**Background**

Schools, university labs and hobbyists who teach robots by demonstration need a small arm that stands on a desk and repeats taught moves. The product is a desktop five-axis servo arm with a parallel gripper. It picks up small objects, carries them and sets them down, driven by the user's own computer.

**Goals**

- Carry 500 g at full reach in pick and place, with holds of up to 5 s there.
- Reach at least 450 mm from the shoulder.
- Turn at least 240° about the base.
- Grip objects up to 45 mm wide.
- Return to a taught point within 3 mm.
- Report every joint's angle to the computer.
- Show its state, and take simple commands, without a computer.

**Constraints**

- Mass: 1.5 kg at most, without the adapter.
- Base: within 125 × 125 mm, plugs not counted. Users may screw it to the table with M3 screws.
- Supply: a 12 V, 5 A (60 W) adapter with a 5.5 × 2.5 mm barrel plug.
- Data by USB-C. A second USB-C outlet gives 5 V, 3 A for a small computer, and may drop out when the arm needs the current.
- One switch must cut power to all drives.
- Use: dry rooms at 10 to 35 °C, several hours a day.
- Volume: 1,500 a year.
- Works cost: 300 dollars at most, without the adapter.
- The maker is a small sheet-metal works. The budget covers only a few small dedicated tools, and assembly is by hand with ordinary hand tools.

---

## What 500 g at arm's length asks

I set the links at 225 mm along the upper arm with the elbow 36 mm in front of it, 145 mm for the forearm and 130 mm to the fingertips. Reach is √(225² + 36²) + 145 + 130 = 503 mm.

The payload alone puts 0.5 × 9.81 × 0.503 = 2.5 N m on the shoulder. With estimated link masses (upper arm 180 g, forearm 160 g, wrist 55 g, gripper 180 g) the level arm needs about:

| Axis | Needed | Stall torque | A quarter of stall, held for good |
|---|---|---|---|
| Shoulder | 4.2 N m | 6.07 N m | 1.52 N m |
| Elbow | 2.0 N m | 2.94 N m | 0.74 N m |
| Wrist pitch | 0.8 N m | 2.94 N m | 0.74 N m |

The base lifts nothing. Payload and arm have about 0.19 kg m² at full reach, so half its stall torque of 2.94 N m gives 8 rad/s². The roll axis carries only what sits off centre: 500 g held 25 mm off is 0.12 N m, against 1.18 N m at stall.

## Decisions

**1. Drives sit at the joints.** Rods from drives in the base would lighten the arm, but add pivots and limit the elbow's swing. The elbow and wrist servos weigh 52 g each and cost the shoulder only 0.052 × 9.81 × (0.228 + 0.373) = 0.31 N m. The joints stay direct.

**2. Bought bus servos, in three sizes.** They bring motor, reducer, driver and encoder on one three-core lead, and report their angles. Precision reducers would not fit 300 dollars. One 30 kg cm type serves base, elbow and wrist pitch, and one 12 kg cm type serves roll and gripper. The shoulder needs more than 2.94 N m. A 2:1 belt on the smaller servo would reach 5.9 N m, but adds play and halves the speed, so a 65 kg cm servo goes there.

**3. A wide bearing carries the turntable.** In the base servo's own bearings, less than 30 mm apart, 4.2 N m would make a couple of over 140 N. A 6814 bearing (70 × 90 × 10 mm) has an 80 mm ball circle, where the couple is 53 N. The servo then gives only torque, and the leads rise through the bearing.

**4. Pitch joints are held on both sides.** Shoulder, elbow and wrist pitch each have a driven horn and, opposite, an idler. The idler floats 0.4 mm in and 0.3 mm out, so a folded fork fits without being forced.

**5. Extruded beams, folded joints.** A folded box would need threaded inserts and a separate way for the lead. An extrusion brings screw ports and lead channel in one section, for one small die each. The upper beam is 30 × 20 mm and 181 mm long. Its two 1.3 mm outer walls alone give 2 × 1.3 × 20² / 6 = 173 mm³, so 4.2 N m makes at most 24 MPa. Yoke, forks and clamps are laser-cut and folded, which needs no tools of their own.

**6. The elbow stands forward.** With the forearm folded parallel to the upper arm, its clamp reaches 15 mm from its centre line and the beam 10 mm from its own. The 36 mm offset leaves 11 mm between them.

**7. Jaws run on a rail.** A parallelogram linkage is cheaper, but its tips move fore and aft: with 40 mm links and 25.5 mm of travel, by 40 − √(40² − 12.75²) = 2.1 mm. That would shift the grip point with object width. Two carriages on one 7 mm profile rail keep the jaws straight, and one pinion drives both racks. Its pitch radius is 9.5 mm, so each jaw gets 1.18 / (2 × 0.0095) = 62 N at stall, before friction. At half stall that is 31 N; 500 g needs about 5 N a jaw at a friction of 0.5.

**8. The mesh is located, not adjusted.** The gripper servo's collar sits in a reamed hole of the frame, and dowels hold the rail seats in line with it. Hand assembly then needs no setting gauge.

## Current, stop and leads

At full load the shoulder draws 2.3 A and the forearm's chain 1.8 A, with logic and idle servos 4.4 A in all. The 5 V outlet at 15 W would take the total over 5 A, so the controller sheds the outlet first and then slows the move. The rear power switch cuts every drive.

Three ports feed the base servo, the shoulder, and a chain of elbow, wrist, roll and gripper. The base turns 270°, so a hanging loop does the work of a slip ring. At each joint the lead hangs in a free bight. Along the beams it lies in channels under snap-in covers.

## How each family is made

- **Foot, shell, posts, servo plate, retainer, disc, cradle, yoke, forks, clamps, gripper bracket and frame:** 5052 sheet of 1.5 to 3 mm, laser-cut, folded where needed, anodised. Inside bend radii equal the thickness. Clinch nuts and standoffs give threads where sheet is too thin.
- **Hub:** 6061, turned, for a true press fit in the bearing. **Bearing seat:** cut from 6061 plate and bored.
- **Rail seats and sliders:** 6061, milled from bar.
- **Beams:** 6063 extrusion, sawn and tapped. **Covers:** PVC profile, sawn.
- **Pinion and racks:** 420 stainless, the pinion hobbed and the racks milled.
- **Fingers:** glass-filled nylon, and **pads:** silicone. These small pieces are the only ones that get moulds.
- **Controller and display board:** FR4.
- **Bought:** servos with horns and idlers, bearing, rail, display, switch, plugs, grommet, dowels, screws.

## Order of assembly

1. Press the standoffs into the servo plate; fit the base servo, its horn and its lead.
2. Fit clinch nuts and corner posts to the shell. Press the hub into the bearing.
3. Stack from above: shell, bearing seat, bearing with hub, horn screws, retainer, disc, cradle, grommet.
4. Fit the display behind the rear panel, and snap the switch into the panel from outside.
5. Mount the controller on the foot, plug it in with the foot beside the shell, and close the base.
6. Fit the shoulder servo, then the upper arm. Tie the lead at the elbow and snap in the cover.
7. Build the forearm with both servos, and bolt it to the elbow fork.
8. Build the gripper: seats, rail with jaws, then the servo with its pinion from behind.
9. Fit the wrist to the forearm, then the gripper to the wrist, and plug in the last leads.

For service, the foot comes off with four screws. The base servo is the slow one to change, because its screws lie under the turntable.

## Check against the brief

- **500 g at full reach:** missed while the foot only stands on the table, because the arm tips; with the foot screwed down, to be tested. The torque suffices for short moves, 4.2 N m against 6.07 N m at stall, but in a 5 s hold the shoulder's winding makes about 27 W. All three pitch axes are then above what they can hold for good, and so is the shoulder with the empty arm level (about 1.7 N m). The controller must therefore watch the servos' temperatures and fold the arm at a limit below their own cut-out; the test sets that limit.
- **Reach 450 mm:** met, 503 mm.
- **Base turn 240°:** met, 270°.
- **Objects to 45 mm:** met, 51 mm between the pads' ribs.
- **3 mm repeatability:** to be tested. One encoder step is 360 / 4096 = 0.088°, or 0.8 mm at 503 mm. Gear play and flex add to it; the servos' play must be known before release, as 0.34° at the shoulder is already 3 mm.
- **Joint angles reported:** met, by the servos' encoders.
- **State and commands without a computer:** met, by a display and two buttons.
- **1.5 kg:** to be weighed with the table clamp. The links' 575 g, and in base and turntable about 410 g of metal parts, 190 g of servos, 135 g of bearing and 90 g of boards, leads and screws, make 1.4 kg. That leaves the clamp 0.1 kg.
- **Base 125 × 125 mm:** met without the table clamp, 111 mm wide and about 113 mm deep over the power rocker.
- **12 V, 5 A:** met with cold windings while the full load is held, 4.4 A with the outlet shed; the controller slows moves that would take more than 5 A. Not shown for a warm hold: copper 40 K hotter takes 16% more, about 5 A in all, so the controller must also ease the grip during holds.
- **USB-C data and 5 V, 3 A outlet:** met; the outlet's converter gives up to 5 A.
- **One switch for all drives:** met. There are no brakes, so the arm sinks when it is cut; whether it may is still to be asked of the buyer.
- **M3 table screws:** met, eight 3.2 mm holes in the foot, outside the shell.
- **10 to 35 °C, several hours a day:** to be tested; the servos' heat and the wear of gears and leads decide it.
- **1,500 a year with few dedicated tools:** not costed. It takes four profile dies, moulds for finger and pad, and a broach for the pinion's spline; quotes must show that the budget covers them. Hand tools do the assembly except for clinch parts, hub and dowels, which need a press; the works must confirm that it has one.
- **300 dollars:** not costed. Shared servo types, folded sheet and few moulds serve it. Parts and labour have to be priced before release.

Weak spots, all still open:

- The arm tips at full reach, even empty, unless its foot is screwed or clamped down. With 500 g held there, its weight leaves 4.2 − 1.9 × 9.81 × 0.0555 = 3.2 N m about the foot's edge to be held, and moves add to that. Before release it must get a table clamp screwed to its foot, within the 1.5 kg, 125 mm and 300 dollars. Still to be worked out are how 0.1 kg of clamp holds this moment on every side from one table edge, which table thicknesses it takes, and how far the shoulder may swing down without striking it. The model still lacks this clamp.
- Joint limits exist only in the controller; there are no hard stops. Turned by hand without power, a joint can tear its lead, so stops must be added.
- The roll servo's own bearings carry the gripper. The payload alone loads them with 0.5 × 9.81 × 0.0855 = 0.42 N m, to be checked against the servo's limit.
- The shoulder horn's four M2.5 screws hold by friction. At stall each must resist 6.07 / 0.007 / 4 = 217 N. At a friction of 0.15 that takes 1.45 kN of preload, nearly all that an M2.5 screw of class 8.8 gives, so the joint needs a pin or a lower torque limit, and tightening torque and threadlocker need a test.

design.py (build123d, millimetres) builds the pieces and their assembly, and ends with product, the parts list, where each made piece names the folder of its shop programs. Its other words: bodies: what moves as one, the first standing still; joins: how the copies of a body hold; joints: a tree, each at 0 in the pose drawn; couples: gears, screws, belts and cables; cables: drawn only; order: each copy with the way it comes from, and how far; show: about six seconds of the product at work; stands: false if it is held, hung or bolted down; mounted: what a wall, door or bench holds; in_place: wound, tied or threaded where it sits; yearly: how many are made in a year; spec: the ratings, loads, sizes and flows of such a product; drives: what moves each axis; tools: tool points with their payload. Part 1 of 3:

FILE: design.py
"""Desktop five-axis bus-servo arm with a parallel gripper. It reaches toward -x; its ports face +x."""

import math

from build123d import *


# ---- Axes and pose
SHOULDER_Z, UPPER_LENGTH, ELBOW_AHEAD, FORE_LENGTH, HAND_LENGTH, ROLL_DROP = 110, 225, 36, 145, 130, 3
LEAN, DROOP, ROLL = 35.5, 29, 3.5  # upper arm back from upright, forearm below level, gripper about its axis

# ---- Sheet and holes; every inside bend radius is one thickness
SHEET, PLATE, THIN, STOUT = 2, 3, 1.5, 2.5
M2_CLEAR, M3_CLEAR, M2_CORE, M3_CORE, CLINCH_HOLE = 2.4, 3.4, 1.6, 2.5, 4.2
M2_SINK, M3_SINK = 3.8, 6.72  # heads of ISO 7046 M2 and ISO 10642 M3, and their countersinks
M2_FLUSH = 4.4  # the full countersink of ISO 15065, where another piece lies over the head
M2_RIM = (M2_FLUSH - M2_SINK) / 2  # the head's rim, which stands over the narrow countersink
LEAD_IN = 0.3
FOLD_PLAY = 0.2  # cradle and clamps are folded this much wide of their servo, and the screws draw the cheeks in
NIP = 0.15  # seat and hub are this much lower than the bearing, so that retainer and disc clamp its rings

# ---- Base
FOOT, FOOT_CUT, FOOT_HOLE, FOOT_HOLE_AT = 111, 17, 3.2, (48.5, 40.5)
SHELL, PANEL, DECK_Z, DECK_HOLE, FOOT_GAP = 105, 63.6, 55, 85, 0.3
PANEL_SCREWS, PANEL_THREAD, PANEL_HOLE, PANEL_MID_Z, VENT, VENT_PITCH = (53, 36), 2.5, 2.9, 29, 3, 8
RETURN_EDGE, RETURN_WIDTH, FOOT_SCREWS = 37, 41, (30, 84)  # return flanges under the side panels
POST_FACE, POST_FLANGE, POST_STEP, DECK_NOTCH = 59, 11, 4.5, 1.4
RING_SCREWS = 70  # square of the four screws through retainer, seat, deck and servo plate
BEARING_BORE, BEARING_OD, BEARING_WIDTH, BALL, BALLS = 70, 90, 10, 5, 30  # thin-section bearing 6814
SEAT_OD, SEAT_LOBE = 95, 7
SEAT_BORE, HUB_SEAT = BEARING_OD + 0.02, BEARING_BORE + 0.02  # H7 slip fit of the outer ring, m5 press fit in the inner
STANDOFF, PILOT_HOLE = 8, 4.4  # clinch standoffs M3 x 8; those of the servo plate pilot deck and seat
RETAINER, RETAINER_CUT, RETAINER_HOLE, DISC = 98, 22, 84, 77
HUB_LIP, HUB_LIP_T, HUB_POCKET, HUB_PILOT, HUB_SCREWS = 75, 1.2, 58, 0.8, 64  # hub inside the bearing
DISC_ANGLES, CRADLE_ANGLES = (45, 135, 225, 315), (30, 150, 210, 330)
LEAD_AT, LEAD_HOLE = 21, 12  # way of the shoulder's lead through hub, disc and cradle
GROMMET, GROMMET_BORE, GROMMET_LIP = 15, 9, 1.5
MOUNT, MOUNT_WAIST, MOUNT_OPENING, MOUNT_TONGUE = 80, 72, 60, 27  # plate of the base servo
BEARING_TOP = DECK_Z + BEARING_WIDTH
DISC_TOP = BEARING_TOP + PLATE
MOUNT_Z = DECK_Z - 2 * SHEET
WALL_X = SHELL / 2 - SHEET

# ---- Boards and rear panel
PCB, BOARD_Z, BOARD_FRONT, BOARD_REAR, BOARD_WIDTH = 1.6, STANDOFF, -44, 44, 70
PORT_EDGE, PORT_TONGUE, BOARD_SCREWS, BOARD_HOLE = 50, 41, (72, 58), 3.2
JACK_Y, JACK_HOLE, JACK_AXIS = -14.5, 11.5, 6.5  # 5.5 x 2.5 barrel jack; the hole admits the plug's grip
USB_Y, USB_CUT, USB_AXIS = (-1, 14), (13, 7.2, 1), 1.6  # USB-C data and 5 V outlet, for plugs of 12.35 x 6.5
MODULE_SLOT, MODULE_SLOT_AT = (12, 5.5), (-13.5, 27.5)  # way out for the leads of the spare ports
ROCKER_AT, ROCKER_CUT, ROCKER_DEPTH, ROCKER_TABS, ROCKER_TILT = (8.5, 24.3), (19.4, 13), 12.5, (0, 7), 10
DISPLAY_Z, DISPLAY_BOARD, DISPLAY_GAP, WINDOW = 41, (48, 19), 5, (23, 12)
OLED, OLED_UP, OLED_PAD, OLED_PAD_Y = (24.7, 16.6, 1.5), 1.2, (22, 8, 3), -2.5  # bare 0.96 inch glass on foam
TAIL_T, TAIL_NECK, TAIL_END, TAIL_PADS = 0.2, 12, (22, 4), 3.2  # its 30-way tail folds under, and is soldered to the board
DISPLAY_SCREWS, BUTTONS, BUTTON_HOLE, BUTTON_HEIGHT, DISPLAY_SOCKET_Y = (18, -5), (18, 5), 4.2, 9.5, -3.5
BUS_PORTS, SWITCH_PORT, DISPLAY_PORT = [(-15, -30), (-2, -30), (11, -30)], (18, -16), (14, 30)
BOARD_TOP = BOARD_Z + PCB
BUS_WAY, PANEL_WAY, POWER_WAY = (3, 2.5), (6, 2), (2, 3.96)  # poles and pitch of the plugs
PLUG_T, PLUG_HEIGHT, SOCKET_DEPTH, PLUG_GRIP = 3.6, 7.4, 5, 0.02
LEAD, LEAD_Y, BEND, BIGHT = 1.3, 18.6, 4.2, 9  # a bus lead's thickness, its plane between clamp and fork, its radius where fixed and where it hangs

# ---- Servos: the output is z, the mounting face z = 0, and the case runs toward -x
SERVO_NOSE, SERVO_TAIL, SERVO_WIDTH, SERVO_DEPTH, WIDE_DEPTH = 10.1, 35.1, 24.7, 30, 64
SERVO_HOLES = [(x, y) for x in (-8.3, -32.8) for y in (-10, 10)]
BUMP_RAMP, BUMP_START, BUMP_END, BUMP_WIDTH, BUMP_HEIGHT = 12.5, 19, 30, 15, 2.4  # narrow enough to slide into the clamp
SERVO_SOCKETS, TROUGH = [(-15.5, -5.1), (-15.5, 5.1)], (7, 20.6, 3)  # two sockets for 5264 plugs, sunk in a trough
WIDE_SOCKET = (-4.5, -28)  # on the shoulder servo's rear side
SPARE_SOCKET, SPARE_SINK = (-4.3, -27.5), 6.5  # the open sockets in its front and top
COVER_SCREWS, COVER_SCREW_HEAD = [(SERVO_NOSE - 3, s * (SERVO_WIDTH / 2 - 3.5)) for s in (-1, 1)], 3.2  # hold its end covers
SMALL_NOSE, SMALL_TAIL, SMALL_WIDTH, SMALL_DEPTH = 11, 22.5, 27, 26
SMALL_HOLES = [(x, y) for x in (-6, -19.5) for y in (-11.5, 11.5)]
SMALL_SOCKETS, SMALL_TROUGH = [(-5.5, -13), (5.5, -13)], (2.4, 22, 10)  # in its tail
SMALL_WINDOW, SMALL_WINDOW_END, SMALL_BOSS = 17.6, 20.5, 7.5
COLLAR, COLLAR_PLAY, COLLAR_BORE, COLLAR_HEIGHT = 21, 0.03, 10.6, 1.2  # pilots it in a reamed hole, which the pinion passes through
CASE_THREAD = 5
SPLINE, SPLINE_ROOT, SPLINE_TEETH, SPLINE_FROM, SPLINE_TO = 5.9, 5.4, 25, 0.5, 3.3  # 25T servo spline
HORN, HORN_HUB, HORN_BACK, HORN_FACE, HORN_CIRCLE, HORN_RECESS, HORN_SEAT = 19.5, 9, 2.5, 5, 14, 7.5, 3.4
HORN_THREAD, HORN_CLEAR = 2.5, 2.7  # M2.5 in close holes
IDLER_BORE, IDLER_FLOOR, HORN_EYE, EYE_R = 6, 2.9, 8, 10
IDLER_IN, IDLER_OUT = 0.4, 0.3  # an idler floats on its shaft, so that a fork goes on however it came off the brake
IDLER_SEAT = IDLER_FLOOR + IDLER_OUT

# ---- Shoulder
CRADLE_FLOOR, CHEEK_FOOT, CHEEK, CHEEK_WINDOW = 74, 36, 25, 14
CHEEK_STEPS, CHEEK_TOP, CHEEK_SILL, CRADLE_NOTCH = (11.5, 17), 36, 7, 8.4  # heights over the disc
YOKE_TOP, YOKE_WIDTH, YOKE_OPENING = 28, 24, (11, 13)
YOKE_CORNER = 8
YOKE_HALF = WIDE_DEPTH / 2 + HORN_FACE + STOUT

# ---- Beams
BEAM_DEPTH, UPPER_WIDTH, FORE_WIDTH, BEAM_END, BEAM_WALL, BEAM_THREAD = 20, 30, 20, 209, 1.3, 10
UPPER_PORTS, FORE_PORTS, PORT_BOSS = (14, 24), (14, 14), 6  # screw ports of the extrusions
UPPER_CHANNEL, FORE_CHANNEL, GROOVE_DEPTH, BEAM_WEB, BEAM_NOTCH = 12, 8, 7.5, 1.5, 9
NOTCH_WIDTH, NOTCH_R = UPPER_CHANNEL - 1, 3
BEAD_X, BEAD_R, BEAD_HEIGHT, GROOVE_BLEND = -6.5, 3, 0.8, 0.5  # a round bead runs along each wall of the upper beam's front groove
COVER_T, COVER_SINK, COVER_LEG, COVER_BARB, NECK = 1, 0.4, 7, 0.3, 0.8  # snap-in covers of the channels
LEG_T, BARB_LAND, BARB_RAMP, PRY_NOTCH = 0.8, 0.2, 25, (4, 3, 1.8)  # the notch's width, length and radius
UPPER_BEAM = BEAM_END - YOKE_TOP
COVER_PLAY, COVER_SIDE, COVER_CATCH, COVER_EYE = 0.4, 0.2, 0.1, 7  # play at each end, at each side and behind the neck
UPPER_COVER = UPPER_BEAM - 2 * COVER_PLAY

# ---- Forks and clamps
FORK_HALF = SERVO_DEPTH / 2 + HORN_FACE + SHEET
SLOT_WIDTH, SLOT_PITCH, SLOT_TOP, SLOT_FIRST = 1, 2.3, 5.3, 11
ELBOW_WIDTH, ELBOW_CORNER, ELBOW_SLOTS = 25, 9.5, (10.6, 10.6, 10.6, 10.6, 8.6, 6.4)
ELBOW_TONGUE = [(14.5, 17.5), (19, 13)]  # its floor runs on behind the beam
TIE_Y, TIE_STRAP, TIE_HEAD = -3, (2.5, 1), (5, 4.7, 3.6)  # cable tie 2.5 x 100 round the floor's front bar
ELBOW_WINDOWS = [[(-10, 9.3), (7.8, 9.3), (7.8, 15), (0.5, 21.3), (-10, 11)], [(-11.7, 17.4), (-7.3, 21.5), (-11.7, 21.5)]]
CLAMP_END, CLAMP_WEB, CLAMP_HEIGHT, CLAMP_TIP, CLAMP_OPENING, CLAMP_NOTCH = 40.5, 25, 30, 5.5, (6, 11), 8.6
CLAMP_WINDOW = [(0, 10), (-5.5, 9.2), (-7, 7.7), (-10.3, 7.7), (-11.8, 10.4), (-18, 10.4), (-18, 8.6), (-30.3, 8.6), (-30.3, 7.7), (-35, 7.7)]
FORE_BEAM = FORE_LENGTH - 2 * CLAMP_END
FORE_COVER = FORE_BEAM - 2 * COVER_PLAY
WRIST_FRONT, WRIST_CORNER, WRIST_BOTTOM, WRIST_KNEE, WRIST_SLOTS = 46.5, 7.5, -25.5, 16.5, (10.6, 10.6, 10.6, 8.9, 6.7)
WRIST_WINDOWS = [[(-32, 3.5), (-32, -18.5), (-20.5, -7.3)], [(-26.8, 5), (-22.3, 0.5), (-22.3, 5)]]
TAB_TOP, TAB_WIDTH, TAB_HOLES, TAB_HOLE = 17, 22, (16, 13.3), 3

# ---- Gripper; lengths along the tool count from the wrist's pitch axis
ROLL_FACE = WRIST_FRONT - SHEET
BRACKET_BACK = ROLL_FACE + HORN_FACE
BRACKET_HALF, BRACKET_CORNER, BRACKET_FLANGE, BRACKET_TOP, BRACKET_BOTTOM = 16.5, 5.5, 26, 10.5, -23
BRACKET_SCREWS, BRACKET_HOLE = (44, 13), (62, 5, 2)
FRAME_BACK, FRAME_WIDTH, FRAME_HEIGHT, FRAME_LIP, FRAME_LOBE, FRAME_END = 80.5, 103, 31, 9.5, 13.5, 13
LOBE_FROM, FRAME_TAB, FRAME_TAB_END = 33, 28, -25
FRAME_FRONT = FRAME_BACK + THIN
RAIL_LENGTH, RAIL_WIDTH, RAIL_HEIGHT, RAIL_PITCH, RAIL_SINK = 99, 7, 4.8, 15, 2.3  # miniature profile rail, size 7
CARRIAGE, CARRIAGE_WIDTH, CARRIAGE_TOP, CARRIAGE_HOLES, CARRIAGE_Y = 22.5, 17, 8, (8, 12), 38.3
RAIL_SEAT, RAIL_SEAT_WIDTH, RAIL_SEAT_HEIGHT, RAIL_GROOVE, RAIL_PLAY = 34, 8.5, 6, 1, 0.15
DOWEL, DOWEL_LENGTH, DOWEL_SINK = 2, 5, 0.1  # ISO 2338 m6, pressed in the seats
DOWEL_SLIP, DOWEL_FREE = 2.02, 2.2  # in the frame a seat's inner dowel is a slip fit, and its outer one has room for the pitch
RAIL_BACK = FRAME_FRONT + RAIL_SEAT_HEIGHT
MODULE, TEETH, PRESSURE, BACKLASH, SHIFT = 0.5, 38, 20, 0.05, -0.2  # each rack can come 0.22 nearer before it binds
PINION_HUB, PINION_FROM, PINION_TO = 10, 3, 7
PITCH_R = MODULE * TEETH / 2
TIP_R = PITCH_R + (1 + SHIFT) * MODULE
OPENING, JAW_HEIGHT, JAW_OUT, PAD_T, PAD_RIB, PAD_RIBS = 51, 27, 49.6, 1.2, 0.3, 8
JAW_IN = OPENING / 2 + PAD_RIB + PAD_T
RACK_BACK, RACK_T, RACK_END, RACK_GAPS, RACK_SCREWS = 84, 3, -5.5, range(-3, 22), (37.3, 47.3)
RACK_HOLE, RACK_THREAD, RACK_HOLES = 2.2, 7, [(x, (PITCH_R - MODULE + JAW_HEIGHT / 2) / 2) for x in RACK_SCREWS]
SLIDER_T, SLIDER_LEG, SLIDER_CHANNEL, SLIDER_POST = 2, 5, CARRIAGE_WIDTH + 0.2, 35  # the channel guides it onto the carriage, and its screws' cones centre it
FINGER_ROOT = RAIL_BACK + CARRIAGE_TOP + SLIDER_T
FINGER_TIP, FINGER_HEEL, FINGER_DRAFT = 3.5, 3, 0.6
FINGER_SCREWS, FINGER_PILOT, PEG_Y, PEG = (29.6, 11), (1.8, 5.5), 46.5, 3
ROOT_POCKET, ROOT_POCKET_AT = (3.4, 15, 4.6), 30.6  # cores out the finger's root
PAD_STUDS, STUD, STUD_BARB, TRUSS_WALL = [(a, s * 8) for a in (107.7, 122.5) for s in (-1, 1)], 2.4, 3.2, 2  # the pad is buttoned into the truss
TRUSS = [[(100, 34), (100, 47.6), (109.5, 41.3)], [(104.5, 29), (111, 29), (111, 39), (104.5, 34.2)],
         [(112.8, 29), (118, 29), (118, 36), (112.8, 39.3)], [(119.8, 29), (127, 29), (127, 30), (119.8, 34.8)]]
STROKE = OPENING / 2

UP, DOWN = (Align.CENTER, Align.CENTER, Align.MIN), (Align.CENTER, Align.CENTER, Align.MAX)
SIDES = (-1, 1)


def grid(a, b):
    return [(i * a / 2, j * b / 2) for i in SIDES for j in SIDES]


def circle_of(diameter, angles):
    return [(diameter / 2 * math.cos(math.radians(a)), diameter / 2 * math.sin(math.radians(a))) for a in angles]


def both_sides(half):
    """A line that is symmetric about its first coordinate's zero, from its positive half."""
    return [(-u, v) for u, v in half[::-1]] + list(half)


def outline(points):
    """The corners of a polygon, anticlockwise."""
    area = sum(a[0] * b[1] - b[0] * a[1] for a, b in zip(points, points[1:] + points[:1]))
    return points if area > 0 else points[::-1]


def strip(line, t):
    """Section of a folded strip: the line is one of its faces, and the metal lies to the left of it."""
    points = [Vector(*p) for p in line]
    runs = [(b - a).normalized() for a, b in zip(points, points[1:])]
    lefts = [Vector(-r.Y, r.X) for r in runs]
    other = [p + (a + b) * (t / (1 + a.dot(b))) for p, a, b in zip(points, lefts[:1] + lefts, lefts + lefts[-1:])]
    with BuildSketch() as section:
        Polygon(*points, *other[::-1], align=None)
        for p, q, a, b in zip(points[1:], other[1:], runs, runs[1:]):
            outside, inside = (p, q) if a.cross(b).Z > 0 else (q, p)
            fillet(section.vertices().sort_by_distance(inside)[0], t)
            fillet(section.vertices().sort_by_distance(outside)[0], 2 * t)
    return section.sketch


HORN_HOLES = circle_of(HORN_CIRCLE, (0, 90, 180, 270))


def bend_reach(t):
    """From the corner of a 45 degree fold to its flat."""
    return 2 * t * math.tan(math.radians(22.5))


def horn_pattern():
    """The opening and four screw holes that meet a servo horn."""
    with BuildSketch() as pattern:
        Circle(HORN_EYE / 2)
        with Locations(*HORN_HOLES):
            Circle(HORN_CLEAR / 2)
    return pattern.sketch


def slot_row(lengths, way):
    return [(way * (SLOT_FIRST + k * SLOT_PITCH), length) for k, length in enumerate(lengths)]


def grille(lengths, way):
    """The row of narrow slots beside a fork's eye."""
    with BuildSketch() as slots:
        for x, length in slot_row(lengths, way):
            with Locations((x, SLOT_TOP - length / 2)):
                SlotOverall(length, SLOT_WIDTH, rotation=90)
    return slots.sketch


def spline_points():
    return [circle_of((SPLINE, SPLINE_ROOT)[k % 2], [k * 180 / SPLINE_TEETH])[0] for k in range(2 * SPLINE_TEETH)]


# ======== Base

def make_foot():
    with BuildPart() as foot:
        with BuildSketch() as plan:
            Rectangle(FOOT, FOOT)
            chamfer(plan.vertices(), FOOT_CUT)
            fillet(plan.vertices(), 2)
            a, b = FOOT_HOLE_AT
            with Locations(*grid(2 * a, 2 * b), *grid(2 * b, 2 * a)):
                Circle(FOOT_HOLE / 2, mode=Mode.SUBTRACT)
            with Locations(*grid(*BOARD_SCREWS)):  # clinch standoffs of the controller
                Circle(CLINCH_HOLE / 2, mode=Mode.SUBTRACT)
        extrude(amount=PLATE)
        with Locations(*[Location((x, y, 0), (180, 0, 0)) for x, y in grid(*FOOT_SCREWS)]):
            CounterSinkHole(M3_CLEAR / 2, M3_SINK / 2, counter_sink_angle=90)
    return foot.part


def make_shell():
    """The deck with its four panels; the side panels turn in under themselves to take the foot."""
    half, flat = SHELL / 2, SHELL / 2 - 2 * SHEET
    sides = strip(both_sides([(half, DECK_Z), (half, PLATE), (RETURN_EDGE, PLATE)])[::-1], SHEET)
    ends = strip(both_sides([(half, DECK_Z), (half, PLATE + FOOT_GAP)])[::-1], SHEET)
    with BuildPart() as shell:
        extrude(Plane.YZ * sides, amount=PANEL / 2, both=True)
        extrude(Plane.XZ * ends, amount=PANEL / 2, both=True)
        with BuildSketch(Plane.XY.offset(DECK_Z)) as deck:
            Rectangle(2 * flat, 2 * flat)
            chamfer(deck.vertices(), flat - PANEL / 2 + DECK_NOTCH)
        extrude(amount=-SHEET)
        with BuildSketch(Plane.XY.offset(DECK_Z)):
            Circle(DECK_HOLE / 2)
            with Locations(*grid(RING_SCREWS, RING_SCREWS)):
                Circle(PILOT_HOLE / 2)
        extrude(amount=-SHEET, mode=Mode.SUBTRACT)
        with BuildSketch(Plane.XY.offset(PLATE)):
            for i, j in grid(2, 2):
                Polygon(*outline([(i * RETURN_WIDTH / 2, j * RETURN_EDGE), (i * PANEL / 2, j * RETURN_EDGE), (i * PANEL / 2, j * flat)]), align=None)
            with Locations(*grid(*FOOT_SCREWS)):
                Circle(CLINCH_HOLE / 2)
        extrude(amount=SHEET, mode=Mode.SUBTRACT)
        for k, wall in enumerate(WALLS):
            with BuildSketch(wall):
                with Locations(*[(u, PANEL_MID_Z + v) for u, v in grid(*PANEL_SCREWS)]):
                    Circle(PANEL_HOLE / 2)
                if k:
                    with Locations((0, PANEL_MID_Z)), GridLocations(VENT_PITCH, 1, 3, 1):
                        Circle(VENT / 2)
            extrude(amount=-SHEET, mode=Mode.SUBTRACT)
        with BuildSketch(WALLS[0]):  # ports, switch, display and buttons
            with Locations((JACK_Y, BOARD_TOP + JACK_AXIS)):
                Circle(JACK_HOLE / 2)
            with Locations(*[(y, BOARD_TOP + USB_AXIS) for y in USB_Y]):
                RectangleRounded(*USB_CUT)
            with Locations(MODULE_SLOT_AT):
                RectangleRounded(*MODULE_SLOT, 1.5)
            with Locations(ROCKER_AT):
                Rectangle(*ROCKER_CUT)
            with Locations((0, DISPLAY_Z)):
                RectangleRounded(*WINDOW, 1)
            for (y, z), d in ((DISPLAY_SCREWS, M2_CLEAR), (BUTTONS, BUTTON_HOLE)):
                with Locations((-y, DISPLAY_Z + z), (y, DISPLAY_Z + z)):
                    Circle(d / 2)
        extrude(amount=-SHEET, mode=Mode.SUBTRACT)
    return shell.part


WALLS = [Plane(Rot(0, 0, a) * Plane.YZ.offset(SHELL / 2).location) for a in (0, 90, 180, 270)]  # rear, far, front, near
POST_HALF = WALL_X * math.sqrt(2) - POST_FACE
POST_WALLS = [(s, Plane(Rot(0, 0, s * 45) * Plane.YZ.offset(WALL_X).location)) for s in SIDES]


def make_corner_post():
    """A corner facet of the base, facing +x, with a tapped flange behind each neighbouring panel."""
    run = POST_FLANGE / math.sqrt(2)
    section = strip([(POST_FACE - run, -POST_HALF - run), (POST_FACE, -POST_HALF), (POST_FACE, POST_HALF), (POST_FACE - run, POST_HALF + run)], STOUT)
    with BuildPart() as post:
        extrude(Plane.XY.offset(PLATE + POST_STEP) * section, amount=DECK_Z - PLATE - 2 * POST_STEP)
        with Locations((POST_FACE - STOUT / 2, 0, PLATE + FOOT_GAP)):
            Box(STOUT, 2 * (POST_HALF - bend_reach(STOUT)), DECK_Z - PLATE - FOOT_GAP, align=UP)
        for side, wall in POST_WALLS:
            with BuildSketch(wall):
                with Locations((-side * PANEL_SCREWS[0] / 2, PANEL_MID_Z)), GridLocations(1, PANEL_SCREWS[1], 1, 2):
                    Circle(PANEL_THREAD / 2)
            extrude(amount=-STOUT, mode=Mode.SUBTRACT)
    return post.part


def make_servo_plate():
    """Carries the base servo on a tongue; the opening round it lets the lead swing with the turntable."""
    with BuildSketch() as opening:
        Circle(MOUNT_OPENING / 2)
        Circle(MOUNT_TONGUE / 2, mode=Mode.SUBTRACT)
        Rectangle(MOUNT, MOUNT_TONGUE, align=(Align.MAX, Align.CENTER), mode=Mode.SUBTRACT)
        fillet(opening.vertices().group_by(Axis.X)[0], 2)
    with BuildPart() as plate:
        with BuildSketch():
            RectangleRounded(MOUNT, MOUNT, (MOUNT - RING_SCREWS) / 2)
            with Locations(*[(0, s * (MOUNT_WAIST / 2 + 5)) for s in SIDES]):
                RectangleRounded(PANEL - 6, 10, 3, mode=Mode.SUBTRACT)
            with Locations(*grid(RING_SCREWS, RING_SCREWS)):
                Circle(CLINCH_HOLE / 2, mode=Mode.SUBTRACT)
            with Locations((-BUMP_END - 0.3, 0)):
                RectangleRounded(BUMP_END + 3, BUMP_WIDTH + 0.4, 1, align=(Align.MIN, Align.CENTER), mode=Mode.SUBTRACT)
            Circle(SMALL_WINDOW / 2, mode=Mode.SUBTRACT)
            add(opening.sketch, mode=Mode.SUBTRACT)
        extrude(amount=SHEET)
        with Locations(*[(x, y, SHEET) for x, y in SERVO_HOLES]):
            CounterSinkHole(M2_CLEAR / 2, M2_SINK / 2, counter_sink_angle=90)
    return plate.part


def make_bearing_seat(height=BEARING_WIDTH - NIP):
    with BuildPart() as seat:
        with BuildSketch() as plan:
            Circle(SEAT_OD / 2)
            for angle in (45, 135):
                SlotCenterToCenter(RING_SCREWS * math.sqrt(2), SEAT_LOBE, rotation=angle)
            fillet([v for v in plan.vertices() if abs(math.hypot(v.X, v.Y) - SEAT_OD / 2) < 0.01 and abs(v.Y) > 1], 1.5)
            Circle(SEAT_BORE / 2, mode=Mode.SUBTRACT)
        extrude(amount=height)
        chamfer(seat.edges().filter_by(GeomType.CIRCLE).filter_by(lambda e: abs(e.radius - SEAT_BORE / 2) < 0.01).sort_by(Axis.Z)[-1], LEAD_IN)
        with Locations(*[Location((x, y, 0), (180, 0, 0)) for x, y in grid(RING_SCREWS, RING_SCREWS)]):
            CounterSinkHole(PILOT_HOLE / 2, PILOT_HOLE / 2 + LEAD_IN, counter_sink_angle=90)
    return seat.part


def make_retainer():
    with BuildPart() as retainer:
        with BuildSketch() as plan:
            Rectangle(RETAINER, RETAINER)
            chamfer(plan.vertices(), RETAINER_CUT)
            fillet(plan.vertices(), 12)
            Circle(RETAINER_HOLE / 2, mode=Mode.SUBTRACT)
            with Locations(*grid(RING_SCREWS, RING_SCREWS)):
                Circle(M3_CLEAR / 2, mode=Mode.SUBTRACT)
        extrude(amount=PLATE)
    return retainer.part


HUB_HORN = MOUNT_Z + HORN_FACE - DECK_Z  # the horn's face over the bearing's underside
HUB_TOP, HUB_PILOT_D, HUB_CHAMFER = BEARING_WIDTH - NIP, HORN + 0.1, 0.5
HUB_HOLES = circle_of(HUB_SCREWS, DISC_ANGLES + CRADLE_ANGLES)
HUB_WINDOWS = circle_of(2 * LEAD_AT, range(0, 360, 60))


def make_hub():
    """Is pressed into the bearing up to its lip, and sits on the base servo's horn in a pilot recess."""
    bore, pocket, pilot, web = HUB_SEAT / 2, HUB_POCKET / 2, HUB_PILOT_D / 2, HUB_HORN - HUB_PILOT
    with BuildPart() as hub:
        with BuildSketch(Plane.XZ):
            Polygon((HORN_EYE / 2, HUB_HORN), (pilot, HUB_HORN), (pilot, web + LEAD_IN), (pilot + LEAD_IN, web), (pocket, web), (pocket, -HUB_LIP_T),
                    (HUB_LIP / 2, -HUB_LIP_T), (HUB_LIP / 2, 0), (bore, 0), (bore, HUB_TOP - HUB_CHAMFER), (bore - HUB_CHAMFER, HUB_TOP),
                    (pocket, HUB_TOP), (pocket, HUB_HORN + SHEET), (HORN_EYE / 2, HUB_HORN + SHEET), align=None)
        revolve(axis=Axis.Z)
        for holes, d in ((HUB_HOLES, 3), (HUB_WINDOWS, LEAD_HOLE), (HORN_HOLES, HORN_CLEAR)):
            with Locations(*holes):
                Hole(d / 2)
    return hub.part


def make_disc():
    with BuildPart() as disc:
        with BuildSketch():
            Circle(DISC / 2)
            Circle(EYE_R, mode=Mode.SUBTRACT)
            with Locations((LEAD_AT, 0)):
                Circle(LEAD_HOLE / 2, mode=Mode.SUBTRACT)
            with Locations(*HUB_HOLES):
                Circle(M3_CLEAR / 2, mode=Mode.SUBTRACT)
        extrude(amount=PLATE)
    return disc.part


CHEEK_FACE = SHEET + FOLD_PLAY / 2  # a cheek's outside over the servo's face
CRADLE_HALF = WIDE_DEPTH / 2 + CHEEK_FACE
CHEEK_HOLES = [(y, SHOULDER_Z - DISC_TOP + x) for x, y in SERVO_HOLES]


def make_cradle():
    """A round floor with two cheeks, between which the shoulder servo stands."""
    section = strip(both_sides([(CRADLE_HALF, 0), (CRADLE_HALF, CHEEK_TOP)]), SHEET)
    low, high = CHEEK_STEPS
    with BuildPart() as cradle:
        extrude(Plane.YZ * section, amount=CHEEK_FOOT / 2, both=True)
        with BuildSketch(Plane.XZ) as cheek:
            Polygon(*both_sides([(CHEEK_FOOT / 2, 0), (CHEEK_FOOT / 2, low), (CHEEK / 2, high), (CHEEK / 2, CHEEK_TOP), (CHEEK_WINDOW / 2, CHEEK_TOP), (CHEEK_WINDOW / 2, CHEEK_SILL)]), align=None)
            fillet(cheek.vertices().group_by(Axis.Y)[-1] + cheek.vertices().group_by(Axis.Y)[1], 1.2)
        extrude(amount=CRADLE_HALF, both=True, mode=Mode.INTERSECT)
        notches = circle_of(HUB_SCREWS, DISC_ANGLES)
        with BuildSketch():
            Circle(CRADLE_FLOOR / 2)
            Rectangle(CRADLE_FLOOR, 2 * notches[0][1], mode=Mode.INTERSECT)
            with Locations(*notches):
                Circle(CRADLE_NOTCH / 2, mode=Mode.SUBTRACT)
        extrude(amount=SHEET)
        with BuildSketch():
            Circle(2.5)
            with PolarLocations(HORN_CIRCLE / 2, 8):
                Circle(M2_CLEAR / 2)
            with Locations((LEAD_AT, 0)):
                Circle(LEAD_HOLE / 2)
            with Locations(*circle_of(HUB_SCREWS, CRADLE_ANGLES)):
                Circle(M3_CLEAR / 2)
        extrude(amount=SHEET, mode=Mode.SUBTRACT)
        with Locations(*[Location((x, s * CRADLE_HALF, z), (-s * 90, 0, 0)) for s in SIDES for x, z in CHEEK_HOLES]):
            CounterSinkHole(M2_CLEAR / 2, M2_SINK / 2, SHEET, 90)
    return cradle.part


# ======== Upper arm and forearm

def make_yoke():
    """Spans the shoulder servo; its origin is on the shoulder's axis."""
    section = strip(both_sides([(YOKE_HALF - YOKE_CORNER, YOKE_TOP), (YOKE_HALF, YOKE_TOP - YOKE_CORNER), (YOKE_HALF, -EYE_R)])[::-1], STOUT)
    with BuildPart() as yoke:
        extrude(Plane.YZ * section, amount=YOKE_WIDTH / 2, both=True)
        with BuildSketch(Plane.XZ):
            Polygon(*both_sides([(EYE_R - 3, -4), (YOKE_WIDTH / 2, -1), (YOKE_WIDTH / 2, YOKE_TOP)]), align=None)
            Circle(EYE_R)
            add(horn_pattern(), mode=Mode.SUBTRACT)
        extrude(amount=YOKE_HALF, both=True, mode=Mode.INTERSECT)
        with BuildSketch(Plane.XY.offset(YOKE_TOP)):
            RectangleRounded(*YOKE_OPENING, 1.5)
            with Locations(*grid(*UPPER_PORTS)):
                Circle(M3_CLEAR / 2)
        extrude(amount=-STOUT, mode=Mode.SUBTRACT)
    return yoke.part


def beam_section(width, ports, channel, floor, groove):
    """Two hollow flanks with screw ports, and between them a channel that opens toward +x and takes a cover."""
    half, ledge = channel / 2, BEAM_DEPTH / 2 - COVER_SINK - COVER_T
    flank = [(floor, half), (ledge - COVER_LEG, half), (ledge - COVER_LEG, half - NECK), (ledge, half - NECK), (ledge, half), (BEAM_DEPTH / 2, half)]
    with BuildSketch() as section:
        RectangleRounded(BEAM_DEPTH, width, 1)
        Polygon(*[(x, -y) for x, y in flank], *flank[::-1], align=None, mode=Mode.SUBTRACT)
        if groove:
            with Locations((-BEAM_DEPTH / 2, 0)):
                Rectangle(2 * groove, channel, mode=Mode.SUBTRACT)
            fillet([v for v in section.vertices().group_by(Axis.X)[0] if abs(v.Y) < half + GROOVE_BLEND], GROOVE_BLEND)
            with Locations(*[(BEAD_X, s * (half + BEAD_R - BEAD_HEIGHT)) for s in SIDES]):
                Circle(BEAD_R)
            inner, outer = half + BEAM_WALL, (ports[1] - PORT_BOSS) / 2  # the hollows run on beside the ports
            with Locations(*[(0, s * (inner + outer) / 2) for s in SIDES]):
                RectangleRounded(BEAM_DEPTH - 2 * BEAM_WALL, outer - inner, 0.5, mode=Mode.SUBTRACT)
        with Locations(*[(0, s * (width + channel) / 4) for s in SIDES]):
            RectangleRounded(ports[0] - PORT_BOSS, (width - channel) / 2 - 2 * BEAM_WALL, 1, mode=Mode.SUBTRACT)
        with Locations(*grid(*ports)):
            Circle(M3_CORE / 2, mode=Mode.SUBTRACT)
    return section.sketch


def upper_section():
    return beam_section(UPPER_WIDTH, UPPER_PORTS, UPPER_CHANNEL, GROOVE_DEPTH + BEAM_WEB - BEAM_DEPTH / 2, GROOVE_DEPTH)


def fore_section():
    return beam_section(FORE_WIDTH, FORE_PORTS, FORE_CHANNEL, SHEET - BEAM_DEPTH / 2, 0)


def make_upper_beam():
    with BuildPart() as beam:
        extrude(upper_section(), amount=UPPER_BEAM)
        with Locations(*[(x, y, z) for x, y in grid(*UPPER_PORTS) for z in (0, UPPER_BEAM)]):
            Cylinder(3 / 2, 2 * BEAM_THREAD, mode=Mode.SUBTRACT)
        with BuildSketch(Plane.YZ):  # the web ends short of the elbow fork
            with Locations((0, UPPER_BEAM)):
                RectangleRounded(NOTCH_WIDTH, 2 * BEAM_NOTCH, NOTCH_R)
        extrude(amount=-BEAM_DEPTH / 2, mode=Mode.SUBTRACT)
    return beam.part


def make_forearm_beam():
    with BuildPart() as beam:
        extrude(fore_section(), amount=FORE_BEAM)
        with Locations(*[(x, y, z) for x, y in grid(*FORE_PORTS) for z in (0, FORE_BEAM)]):
            Cylinder(3 / 2, 2 * BEAM_THREAD, mode=Mode.SUBTRACT)
    return beam.part


def cover_section(channel):
    """A strip with two thin barbed legs; behind the channel's neck the barbs slope at 45 degrees, so that it can be peeled out."""
    top, half = BEAM_DEPTH / 2 - COVER_SINK, channel / 2 - COVER_SIDE
    under, leg, barb = top - COVER_T, half - NECK, COVER_SIDE + COVER_BARB
    crest = under - COVER_LEG - COVER_CATCH - COVER_BARB
    tip = crest - BARB_LAND - barb / math.tan(math.radians(BARB_RAMP))
    side = [(under, leg - LEG_T), (tip, leg - LEG_T), (tip, leg), (crest - BARB_LAND, leg + barb), (crest, leg + barb),
            (crest + barb, leg), (under, leg), (under, half), (top, half)]
    with BuildSketch() as section:
        Polygon(*outline([(x, -y) for x, y in side] + side[::-1]), align=None)
    return section.sketch


def make_upper_cover():
    with BuildPart() as cover:
        extrude(cover_section(UPPER_CHANNEL), amount=UPPER_COVER)
        with Locations(Location((0, 0, UPPER_COVER - BEAM_NOTCH / 2), (0, 90, 0))):  # behind the web's notch
            Hole(COVER_EYE / 2)
    return cover.part


def make_forearm_cover():
    with BuildPart() as cover:
        extrude(cover_section(FORE_CHANNEL), amount=FORE_COVER)
        width, length, radius = PRY_NOTCH
        with BuildSketch(Plane.YZ):  # takes a screwdriver at the wrist end
            with Locations((0, FORE_COVER)):
                RectangleRounded(width, 2 * length, radius)
        extrude(amount=BEAM_DEPTH / 2, mode=Mode.SUBTRACT)
    return cover.part


ELBOW_RISE = UPPER_LENGTH - BEAM_END


def make_elbow_fork():
    """Stands on the upper beam's end, and reaches forward to the elbow's horns."""
    top, half, under = ELBOW_RISE + EYE_R, ELBOW_WIDTH / 2, ELBOW_RISE - EYE_R
    section = strip(both_sides([(FORK_HALF, 0), (FORK_HALF, top)]), SHEET)
    with BuildPart() as fork:
        extrude(Plane.YZ * section, amount=ELBOW_AHEAD + EYE_R, both=True)
        with BuildSketch(Plane.XZ):
            Polygon((-half, 0), (half, 0), (half, top - ELBOW_CORNER), (half - ELBOW_CORNER, top), (-ELBOW_AHEAD, top), (-ELBOW_AHEAD, under),
                    (-half - 1.5, under), (-half, under - 1.5), align=None)
            with Locations((-ELBOW_AHEAD, ELBOW_RISE)):
                Circle(EYE_R)
                add(horn_pattern(), mode=Mode.SUBTRACT)
                add(grille(ELBOW_SLOTS, 1), mode=Mode.SUBTRACT)
            for window in ELBOW_WINDOWS:
                Polygon(*window, align=None, mode=Mode.SUBTRACT)
        extrude(amount=FORK_HALF, both=True, mode=Mode.INTERSECT)
        with BuildSketch():
            edge = [(half, ELBOW_TONGUE[0][1]), *ELBOW_TONGUE]
            Polygon(*[(x, -y) for x, y in edge], *edge[::-1], align=None)
        extrude(amount=SHEET)
        with BuildSketch():
            RectangleRounded(*YOKE_OPENING, 1.5)
            with Locations(*grid(*UPPER_PORTS)):
                Circle(M3_CLEAR / 2)
        extrude(amount=SHEET, mode=Mode.SUBTRACT)
    return fork.part


CLAMP_HALF = SERVO_DEPTH / 2 + CHEEK_FACE


def make_servo_clamp():
    """Holds a servo by both faces on the forearm beam's end; its origin is on the servo's axis."""
    section = strip([(-CLAMP_TIP, CLAMP_HALF), (-CLAMP_END, CLAMP_HALF), (-CLAMP_END, -CLAMP_HALF), (-CLAMP_TIP, -CLAMP_HALF)], SHEET)
    flat, step = 2 * SHEET - CLAMP_END, (CLAMP_HEIGHT - CLAMP_WEB) / 2
    edge = [(-CLAMP_END, CLAMP_WEB / 2), (flat + 0.5, CLAMP_WEB / 2), (flat + 0.5 + step, CLAMP_HEIGHT / 2), (-CLAMP_TIP - step, CLAMP_HEIGHT / 2), (-CLAMP_TIP, CLAMP_WEB / 2)]
    with BuildPart() as clamp:
        extrude(section, amount=CLAMP_HEIGHT / 2, both=True)
        with BuildSketch(Plane.XZ):
            Polygon(*[(x, -z) for x, z in edge], *edge[::-1], align=None)
            Polygon(*CLAMP_WINDOW, *[(x, -z) for x, z in CLAMP_WINDOW[::-1]], align=None, mode=Mode.SUBTRACT)
        extrude(amount=CLAMP_HALF, both=True, mode=Mode.INTERSECT)
        with Locations(*[(-CLAMP_END, s * CLAMP_HALF, 0) for s in SIDES]):  # the lead's way through each fold
            Box(2 * (CLAMP_END - BUMP_END), 2 * (CLAMP_HALF - FORE_WIDTH / 2 - 1.5), CLAMP_NOTCH, mode=Mode.SUBTRACT)
        with BuildSketch(Plane.YZ.offset(-CLAMP_END)):
            RectangleRounded(*CLAMP_OPENING, 1.5)
            with Locations(*grid(*FORE_PORTS)):
                Circle(M3_CLEAR / 2)
        extrude(amount=SHEET, mode=Mode.SUBTRACT)
        with Locations(*[Location((x, s * CLAMP_HALF, z), (-s * 90, 0, 0)) for s in SIDES for x, z in SERVO_HOLES]):
            CounterSinkHole(M2_CLEAR / 2, M2_SINK / 2, SHEET, 90)
    return clamp.part


# ======== Wrist and gripper

def small_servo_window():
    """The pilot for a small servo's collar, and a window for its boss; across is x, and the case hangs toward -y."""
    with BuildSketch() as window:
        Circle(COLLAR / 2)
        with Locations((0, -SMALL_WINDOW_END)):
            RectangleRounded(SMALL_WINDOW, SMALL_BOSS + 0.6, 1.5, align=(Align.CENTER, Align.MIN))
        with Locations(*[(y, x) for x, y in SMALL_HOLES]):
            Circle(M2_CLEAR / 2)
    return window.sketch


def make_wrist_fork():
    """From the wrist's horns round the roll servo; its origin is on the pitch axis."""
    front = FORK_HALF - WRIST_CORNER
    side = [(EYE_R, FORK_HALF), (WRIST_CORNER - WRIST_FRONT, FORK_HALF), (-WRIST_FRONT, front)]
    section = strip(side + [(x, -y) for x, y in side[::-1]], SHEET)
    with BuildPart() as fork:
        extrude(section, amount=-WRIST_BOTTOM, both=True)
        with BuildSketch(Plane.XZ):
            Polygon((0, EYE_R), (-WRIST_FRONT, EYE_R), (-WRIST_FRONT, WRIST_BOTTOM), (-WRIST_KNEE + WRIST_BOTTOM + EYE_R, WRIST_BOTTOM), (-WRIST_KNEE, -EYE_R), (0, -EYE_R), align=None)
            Circle(EYE_R)
            add(horn_pattern(), mode=Mode.SUBTRACT)
            add(grille(WRIST_SLOTS, -1), mode=Mode.SUBTRACT)
            for window in WRIST_WINDOWS:
                Polygon(*window, align=None, mode=Mode.SUBTRACT)
        extrude(amount=FORK_HALF, both=True, mode=Mode.INTERSECT)
        with BuildSketch(Plane.YZ.offset(-WRIST_FRONT)) as tab:
            Polygon(*both_sides([(front - bend_reach(SHEET), EYE_R), (TAB_WIDTH / 2, TAB_TOP)]), align=None)
            fillet(tab.vertices().group_by(Axis.Y)[-1], 3)
            with Locations((0, TAB_HOLES[1])), GridLocations(TAB_HOLES[0], 1, 2, 1):
                Circle(TAB_HOLE / 2, mode=Mode.SUBTRACT)
        extrude(amount=SHEET)
        extrude(Plane.YZ.offset(-WRIST_FRONT) * Pos(0, -ROLL_DROP) * small_servo_window(), amount=SHEET, mode=Mode.SUBTRACT)
    return fork.part


def make_gripper_bracket():
    """A hat on the roll horn, round the gripper's servo; its origin is on the roll axis, in the horn's face."""
    depth = FRAME_BACK - BRACKET_BACK
    side = [(0, BRACKET_HALF - BRACKET_CORNER), (-BRACKET_CORNER, BRACKET_HALF), (SHEET - depth, BRACKET_HALF), (SHEET - depth, BRACKET_FLANGE)]
    section = strip([(x, -y) for x, y in side[::-1]] + side, SHEET)
    with BuildPart() as bracket:
        extrude(Plane.XY.offset(BRACKET_BOTTOM) * section, amount=BRACKET_TOP - BRACKET_BOTTOM)
        with Locations((-depth, 0, -BRACKET_TOP)):  # the flanges end behind the frame
            Box(4 * SHEET, 2 * BRACKET_FLANGE, -BRACKET_BOTTOM, align=DOWN, mode=Mode.SUBTRACT)
        with BuildSketch(Plane.YZ.offset(-depth)):
            with Locations(*grid(*BRACKET_SCREWS)):
                Circle(2 / 2)
        extrude(amount=SHEET, mode=Mode.SUBTRACT)
        extrude(Plane.YZ * horn_pattern(), amount=-SHEET, mode=Mode.SUBTRACT)
        along, high, d = BRACKET_HOLE
        with Locations(Location((BRACKET_BACK - along, 0, high), (90, 0, 0))):
            Hole(d / 2)
    return bracket.part


SEAT_HOLES = [k * RAIL_PITCH / 2 for k in range(-2, 3)]  # about the seat's middle; rail screws and frame screws in turn
SEAT_Y, SEAT_DOWELS = 2 * RAIL_PITCH, [s * 0.75 * RAIL_PITCH for s in SIDES]

def make_gripper_frame():
    """A shallow tray that faces -x, with a tab below for the servo; its origin is on the roll axis, in its back."""
    wide, high, bend = FRAME_WIDTH / 2, FRAME_HEIGHT / 2, 2 * THIN
    lips = strip([(-FRAME_LOBE, -high), (0, -high), (0, high), (-FRAME_LOBE, high)], THIN)
    ends = strip([(-FRAME_END, -wide), (0, -wide), (0, wide), (-FRAME_END, wide)], THIN)
    rise = FRAME_LOBE - FRAME_LIP
    plan = [(0, wide - bend), (-bend, wide - bend), (-bend - 1, wide), (-FRAME_LOBE + 1, wide), (-FRAME_LOBE, wide - 1), (-FRAME_LOBE, LOBE_FROM + rise), (-FRAME_LIP, LOBE_FROM)]
    with BuildPart() as frame:
        extrude(Plane.XZ * lips, amount=wide, both=True)
        with BuildSketch():
            Polygon(*plan, *[(x, -y) for x, y in plan[::-1]], align=None)
        extrude(amount=high, both=True, mode=Mode.INTERSECT)
        extrude(ends, amount=high - bend, both=True)
        with Locations((0, 0, -high)):
            Box(2 * FRAME_LOBE + 2, FRAME_TAB + 2 * THIN, 2 * bend, mode=Mode.SUBTRACT)
        with BuildSketch(Plane.YZ) as tab:
            Rectangle(FRAME_TAB, -FRAME_TAB_END, align=(Align.CENTER, Align.MAX))
            fillet(tab.vertices().group_by(Axis.Y)[0], 2)
        extrude(amount=-THIN)
        with BuildSketch(Plane.YZ):
            add(small_servo_window())
            for y, d in zip(SEAT_DOWELS, (DOWEL_SLIP, DOWEL_FREE)):  # in line with the servo's pilot, which sets the rail on the pinion's axis
                with Locations(*[(s * (SEAT_Y + y), 0) for s in SIDES]):
                    Circle(d / 2)
            with Locations(*grid(*BRACKET_SCREWS)):
                Circle(M2_CLEAR / 2)
        extrude(amount=-THIN, mode=Mode.SUBTRACT)
        with Locations(*[Location((0, s * SEAT_Y + y, 0), (0, 90, 0)) for s in SIDES for y in SEAT_HOLES[1::2]]):
            CounterSinkHole(M2_CLEAR / 2, M2_FLUSH / 2, THIN, 90)
    return frame.part


def make_rail_seat():
    """Lifts the rail clear of the pinion, and locates it in a groove."""
    with BuildPart() as seat:
        Box(RAIL_SEAT, RAIL_SEAT_WIDTH, RAIL_SEAT_HEIGHT + RAIL_GROOVE, align=UP)
        with Locations((0, 0, RAIL_SEAT_HEIGHT)):
            Box(RAIL_SEAT, RAIL_WIDTH + RAIL_PLAY, RAIL_GROOVE, align=UP, mode=Mode.SUBTRACT)
        for holes, d in ((SEAT_HOLES, 2), (SEAT_DOWELS, DOWEL)):
            with Locations(*[(x, 0) for x in holes]):
                Hole(d / 2)
    return seat.part


def make_pinion():
    """Sits on the gripper servo's spline like a horn."""
    alpha = math.radians(PRESSURE)
    base, root, tip = PITCH_R * math.cos(alpha), TIP_R - 2.25 * MODULE, TIP_R
    involute = lambda r: math.tan(math.acos(base / r)) - math.acos(base / r)
    half = lambda r: ((math.pi / 2 + 2 * SHIFT * math.tan(alpha)) * MODULE - BACKLASH) / (2 * PITCH_R) + involute(PITCH_R) - involute(max(r, base))
    polar = lambda r, a: (r * math.cos(a), r * math.sin(a))
    radii, pitch = [root + (tip - root) * k / 3 for k in range(4)], 2 * math.pi / TEETH
    with BuildPart() as pinion:
        with BuildSketch(Plane.XY.offset(PINION_FROM)):
            with BuildLine():
                for a in (k * pitch for k in range(TEETH)):
                    Spline(*[polar(r, a - half(r)) for r in radii])
                    ThreePointArc(polar(tip, a - half(tip)), polar(tip, a), polar(tip, a + half(tip)))
                    Spline(*[polar(r, a + half(r)) for r in radii[::-1]])
                    ThreePointArc(polar(root, a + half(root)), polar(root, a + pitch / 2), polar(root, a + pitch - half(root)))
            make_face()
        extrude(amount=PINION_TO - PINION_FROM)
        with BuildSketch(Plane.XZ):  # the teeth slide in between the racks over this chamfer
            Polygon((tip - 2 * LEAD_IN, PINION_TO + LEAD_IN), (tip + LEAD_IN, PINION_TO - 2 * LEAD_IN), (tip + LEAD_IN, PINION_TO + LEAD_IN), align=None)
        revolve(axis=Axis.Z, mode=Mode.SUBTRACT)
        with Locations((0, 0, SPLINE_FROM)):
            Cylinder(PINION_HUB / 2, PINION_FROM - SPLINE_FROM, align=UP)
        with Locations((0, 0, HORN_SEAT)):
            Cylinder(HORN_RECESS / 2, PINION_TO, align=UP, mode=Mode.SUBTRACT)
        with BuildSketch():
            Polygon(*spline_points(), align=None)
        extrude(amount=PINION_TO, mode=Mode.SUBTRACT)
    return pinion.part


# A jaw's pieces are drawn open: x outward along its travel, z forward along the tool, y toward its rack.

def make_rack():
    tip, root, slope = PITCH_R - MODULE, PITCH_R + 1.25 * MODULE, math.tan(math.radians(PRESSURE))
    gap = lambda y: math.pi * MODULE / 4 + BACKLASH / 2 + (PITCH_R - y) * slope
    with BuildPart() as rack:
        with BuildSketch():
            Polygon((RACK_END, tip), (JAW_OUT, tip), (JAW_OUT, JAW_HEIGHT / 2), (RACK_END, JAW_HEIGHT / 2), align=None)
            with Locations(*[(k * math.pi * MODULE, 0) for k in RACK_GAPS]):
                Polygon(*both_sides([(gap(tip), tip), (gap(root), root)]), align=None, mode=Mode.SUBTRACT)
        extrude(amount=RACK_T)
        with Locations(*[Location((x, y, 0), (180, 0, 0)) for x, y in RACK_HOLES]):  # the cones keep the rack from swinging out of mesh
            CounterSinkHole(RACK_HOLE / 2, M2_SINK / 2, RACK_T, 90)
    return rack.part


SLIDER_DEPTH = FINGER_ROOT - RACK_BACK - RACK_T
CARRIAGE_SCREWS = [(CARRIAGE_Y + x, y) for x, y in grid(*CARRIAGE_HOLES)]
FINGER_HOLES = [(FINGER_SCREWS[0], s * FINGER_SCREWS[1]) for s in SIDES]


def make_slider():
    """Straddles the carriage; the finger stands on its face, z = 0, and the rack is screwed to its post."""
    with BuildPart() as slider:
        with Locations(((JAW_IN + JAW_OUT) / 2, 0)):
            Box(JAW_OUT - JAW_IN, JAW_HEIGHT, SLIDER_LEG, align=DOWN)
        with Locations(((SLIDER_POST + JAW_OUT) / 2, (JAW_HEIGHT + SLIDER_CHANNEL) / 4)):
            Box(JAW_OUT - SLIDER_POST, (JAW_HEIGHT - SLIDER_CHANNEL) / 2, SLIDER_DEPTH, align=DOWN)
        with Locations((CARRIAGE_Y, 0, -SLIDER_T)):
            Box(2 * CARRIAGE, SLIDER_CHANNEL, SLIDER_DEPTH, align=DOWN, mode=Mode.SUBTRACT)
        with Locations(*CARRIAGE_SCREWS):
            CounterSinkHole(M2_CLEAR / 2, M2_FLUSH / 2, SLIDER_T, 90)
        for holes, d in ((FINGER_HOLES, M2_CLEAR), ([(PEG_Y, 0)], PEG), (RACK_HOLES, M2_CORE)):
            with Locations(*holes):
                Hole(d / 2)
        with Locations(*[(x, y, -SLIDER_DEPTH) for x, y in RACK_HOLES]):
            Cylinder(2 / 2, RACK_THREAD, align=UP, mode=Mode.SUBTRACT)
    return slider.part


FINGER_LENGTH = HAND_LENGTH - FINGER_ROOT
STUDS = [(a - FINGER_ROOT, y) for a, y in PAD_STUDS]


def truss_windows():
    with BuildPart() as windows:
        for window in TRUSS:
            with BuildSketch(Plane.XZ) as core:
                Polygon(*outline([(y, a - FINGER_ROOT) for a, y in window]), align=None)
                fillet(core.vertices(), 0.4)
            extrude(amount=JAW_HEIGHT / 2, both=True, taper=-FINGER_DRAFT)
    return windows.part


def root_cores():
    """The pocket and the two pilot holes in a finger's root."""
    with BuildPart() as cores:
        with BuildSketch(), Locations((ROOT_POCKET_AT, 0)):
            RectangleRounded(*ROOT_POCKET[:2], 0.8)
        extrude(amount=ROOT_POCKET[2], taper=1)
        with Locations(*FINGER_HOLES):
            Cylinder(FINGER_PILOT[0] / 2, FINGER_PILOT[1], align=UP)
    return cores.part


def make_finger():
    """A trussed wedge, parted at its middle; its root is z = 0. Side cores form the root and the pad's seat."""
    with BuildPart() as finger:
        with BuildSketch(Plane.XZ) as plan:
            Polygon((JAW_IN - 1, -1), (JAW_OUT, -1), (JAW_OUT, FINGER_HEEL), (JAW_IN + FINGER_TIP, FINGER_LENGTH), (JAW_IN - 1, FINGER_LENGTH), align=None)
            fillet([v for v in plan.vertices() if v.X > JAW_IN and v.Y > 0], 2)
        extrude(amount=JAW_HEIGHT / 2, both=True, taper=FINGER_DRAFT)
        with Locations((JAW_IN, 0, 0)):
            Box(JAW_OUT, JAW_HEIGHT, HAND_LENGTH, align=(Align.MIN, Align.CENTER, Align.MIN), mode=Mode.INTERSECT)
        add(truss_windows(), mode=Mode.SUBTRACT)
        with BuildSketch(Plane.YZ.offset(JAW_IN)):
            with Locations(*[(y, z) for z, y in STUDS]):
                Circle(STUD / 2)
        extrude(amount=TRUSS_WALL, mode=Mode.SUBTRACT)
        with Locations((PEG_Y, 0)):
            Cylinder(PEG / 2 - 0.1, SLIDER_T - 0.2, align=DOWN)
        chamfer(finger.faces().sort_by(Axis.Z)[0].edges(), LEAD_IN)
        add(root_cores(), mode=Mode.SUBTRACT)
    return finger.part


def make_pad():
    """Its back is z = 0; x runs from the finger's root to its tip."""
    pitch = FINGER_LENGTH / PAD_RIBS
    with BuildPart() as pad:
        Box(FINGER_LENGTH, JAW_HEIGHT, PAD_T, align=(Align.MIN, Align.CENTER, Align.MIN))
        with BuildSketch(Plane.XZ):
            with Locations(*[((k + 0.6) * pitch, PAD_T) for k in range(PAD_RIBS)]):
                Trapezoid(1.2, PAD_RIB, 50, align=(Align.CENTER, Align.MIN))
        extrude(amount=JAW_HEIGHT / 2, both=True)
        with Locations(*STUDS):
            Cylinder(STUD / 2, TRUSS_WALL, align=DOWN)
            with Locations((0, 0, -TRUSS_WALL)):
                Cone(STUD / 2 - 0.3, STUD_BARB / 2, 1.2, align=DOWN)
    return pad.part


# ======== Boards, bare

def controller_outline():
    rear = [(BOARD_FRONT, BOARD_WIDTH / 2 - 3), (BOARD_FRONT + 3, BOARD_WIDTH / 2), (BOARD_REAR - 3, BOARD_WIDTH / 2), (BOARD_REAR, BOARD_WIDTH / 2 - 3),
            (BOARD_REAR, PORT_TONGUE / 2 + 2), (BOARD_REAR + 2, PORT_TONGUE / 2), (PORT_EDGE, PORT_TONGUE / 2)]
    return [(x, -y) for x, y in rear] + rear[::-1]


def make_controller():
    with BuildPart() as board:
        with BuildSketch():
            Polygon(*controller_outline(), align=None)
            with Locations(*grid(*BOARD_SCREWS)):
                Circle(BOARD_HOLE / 2, mode=Mode.SUBTRACT)
            with Locations(SWITCH_PORT), GridLocations(POWER_WAY[1], 1, POWER_WAY[0], 1):
                Circle(1.7 / 2, mode=Mode.SUBTRACT)
        extrude(amount=PCB)
    return board.part


def make_display_board():
    with BuildPart() as board:
        with BuildSketch():
            Rectangle(*DISPLAY_BOARD)
            with Locations(*[(s * DISPLAY_SCREWS[0], DISPLAY_SCREWS[1]) for s in SIDES]):
                Circle(2.2 / 2, mode=Mode.SUBTRACT)
        extrude(amount=PCB)
    return board.part


# ======== Bought parts

def plug_width(way):
    poles, pitch = way
    return (poles - 1) * pitch + 3.6


def plug_shape(way, length, play=0.0):
    """A plug's body with its key; the poles lie along x, and it stands on z = 0."""
    with BuildPart() as body:
        Box(plug_width(way) + 2 * play, PLUG_T + 2 * play, length, align=UP)
        with Locations((0, PLUG_T / 2)):
            Box(2 + 2 * play, 1 + 2 * play, length, align=UP)
    return body.part


def make_plug(way):
    with BuildPart() as plug:
        add(plug_shape(way, PLUG_HEIGHT))
        chamfer(plug.faces().sort_by(Axis.Z)[0].edges(), 0.2)
    return plug.part


def make_socket(way):
    with BuildPart() as socket:
        Box(plug_width(way) + 1.3, PLUG_T + 1.4, SOCKET_DEPTH + 1, align=UP)
        with Locations((0, 0, 1)):
            add(plug_shape(way, SOCKET_DEPTH, -PLUG_GRIP), mode=Mode.SUBTRACT)
    return socket.part


def make_open_socket():
    """A servo's spare socket, with its pins in view."""
    poles, pitch = BUS_WAY
    with BuildPart() as socket:
        add(make_socket(BUS_WAY))
        with GridLocations(pitch, 1, poles, 1):
            Cylinder(0.45, SOCKET_DEPTH, align=UP)
    return socket.part


def servo_block(nose, tail, width, depth, holes, seams, edge, both_faces):
    """What all servo cases have: three shells, the output's bore and tapped holes."""
    with BuildPart() as case:
        with BuildSketch() as plan:
            with Locations(((nose - tail) / 2, 0)):
                Rectangle(nose + tail, width)
            chamfer(plan.vertices().group_by(Axis.X)[-1], 3)
            fillet(plan.vertices().group_by(Axis.X)[0], 1.5)
        extrude(amount=-depth)
        chamfer(case.faces().filter_by(Plane.XY).edges(), edge)
        for z in seams:
            with BuildSketch(Plane.XY.offset(-z)):
                add(plan.sketch)
                offset(plan.sketch, -0.15, kind=Kind.INTERSECTION, mode=Mode.SUBTRACT)
            extrude(amount=0.1, both=True, mode=Mode.SUBTRACT)
        Cylinder(HORN_EYE / 2 + 0.05, 4.5, align=DOWN, mode=Mode.SUBTRACT)
        with Locations(*[(x, y, z) for x, y in holes for z in (0, -depth)[:1 + both_faces]]):
            Cylinder(2 / 2, 2 * CASE_THREAD, mode=Mode.SUBTRACT)
        if both_faces:  # the second shaft, on which the idler runs
            with Locations((0, 0, -depth)):
                Cylinder(HORN_EYE / 2, SPLINE_FROM - IDLER_IN, align=DOWN)
                Cylinder(IDLER_BORE / 2 - 0.03, IDLER_SEAT, align=DOWN)
            with Locations((0, 0, -depth - IDLER_SEAT)):
                Cylinder(3 / 2, 7, align=UP, mode=Mode.SUBTRACT)
    return case.part


def make_servo_case():
    """The 30 kg cm servo: gear cover in front, two sockets and the motor's cap behind."""
    with BuildPart() as case:
        add(servo_block(SERVO_NOSE, SERVO_TAIL, SERVO_WIDTH, SERVO_DEPTH, SERVO_HOLES, (8, 21), 0.3, True))
        with BuildSketch(Plane.XZ):
            Polygon((-BUMP_END, 0), (-BUMP_RAMP, 0), (-BUMP_START, BUMP_HEIGHT), (-BUMP_END, BUMP_HEIGHT), align=None)
            with Locations((-BUMP_END, -SERVO_DEPTH)):
                Rectangle(BUMP_END - BUMP_START, BUMP_HEIGHT, align=(Align.MIN, Align.MAX))
        extrude(amount=BUMP_WIDTH / 2, both=True)
        with Locations(*[(-(BUMP_START + BUMP_END) / 2, 0, z) for z in (BUMP_HEIGHT, -SERVO_DEPTH - BUMP_HEIGHT)]):
            Box(7, BUMP_WIDTH - 3, 0.4, mode=Mode.SUBTRACT)
        with Locations((SERVO_SOCKETS[0][0], 0, -SERVO_DEPTH)):
            Box(*TROUGH, align=UP, mode=Mode.SUBTRACT)
        with Locations(*SERVO_PLUGS):
            add(plug_shape(BUS_WAY, PLUG_HEIGHT, -PLUG_GRIP), mode=Mode.SUBTRACT)
    return case.part
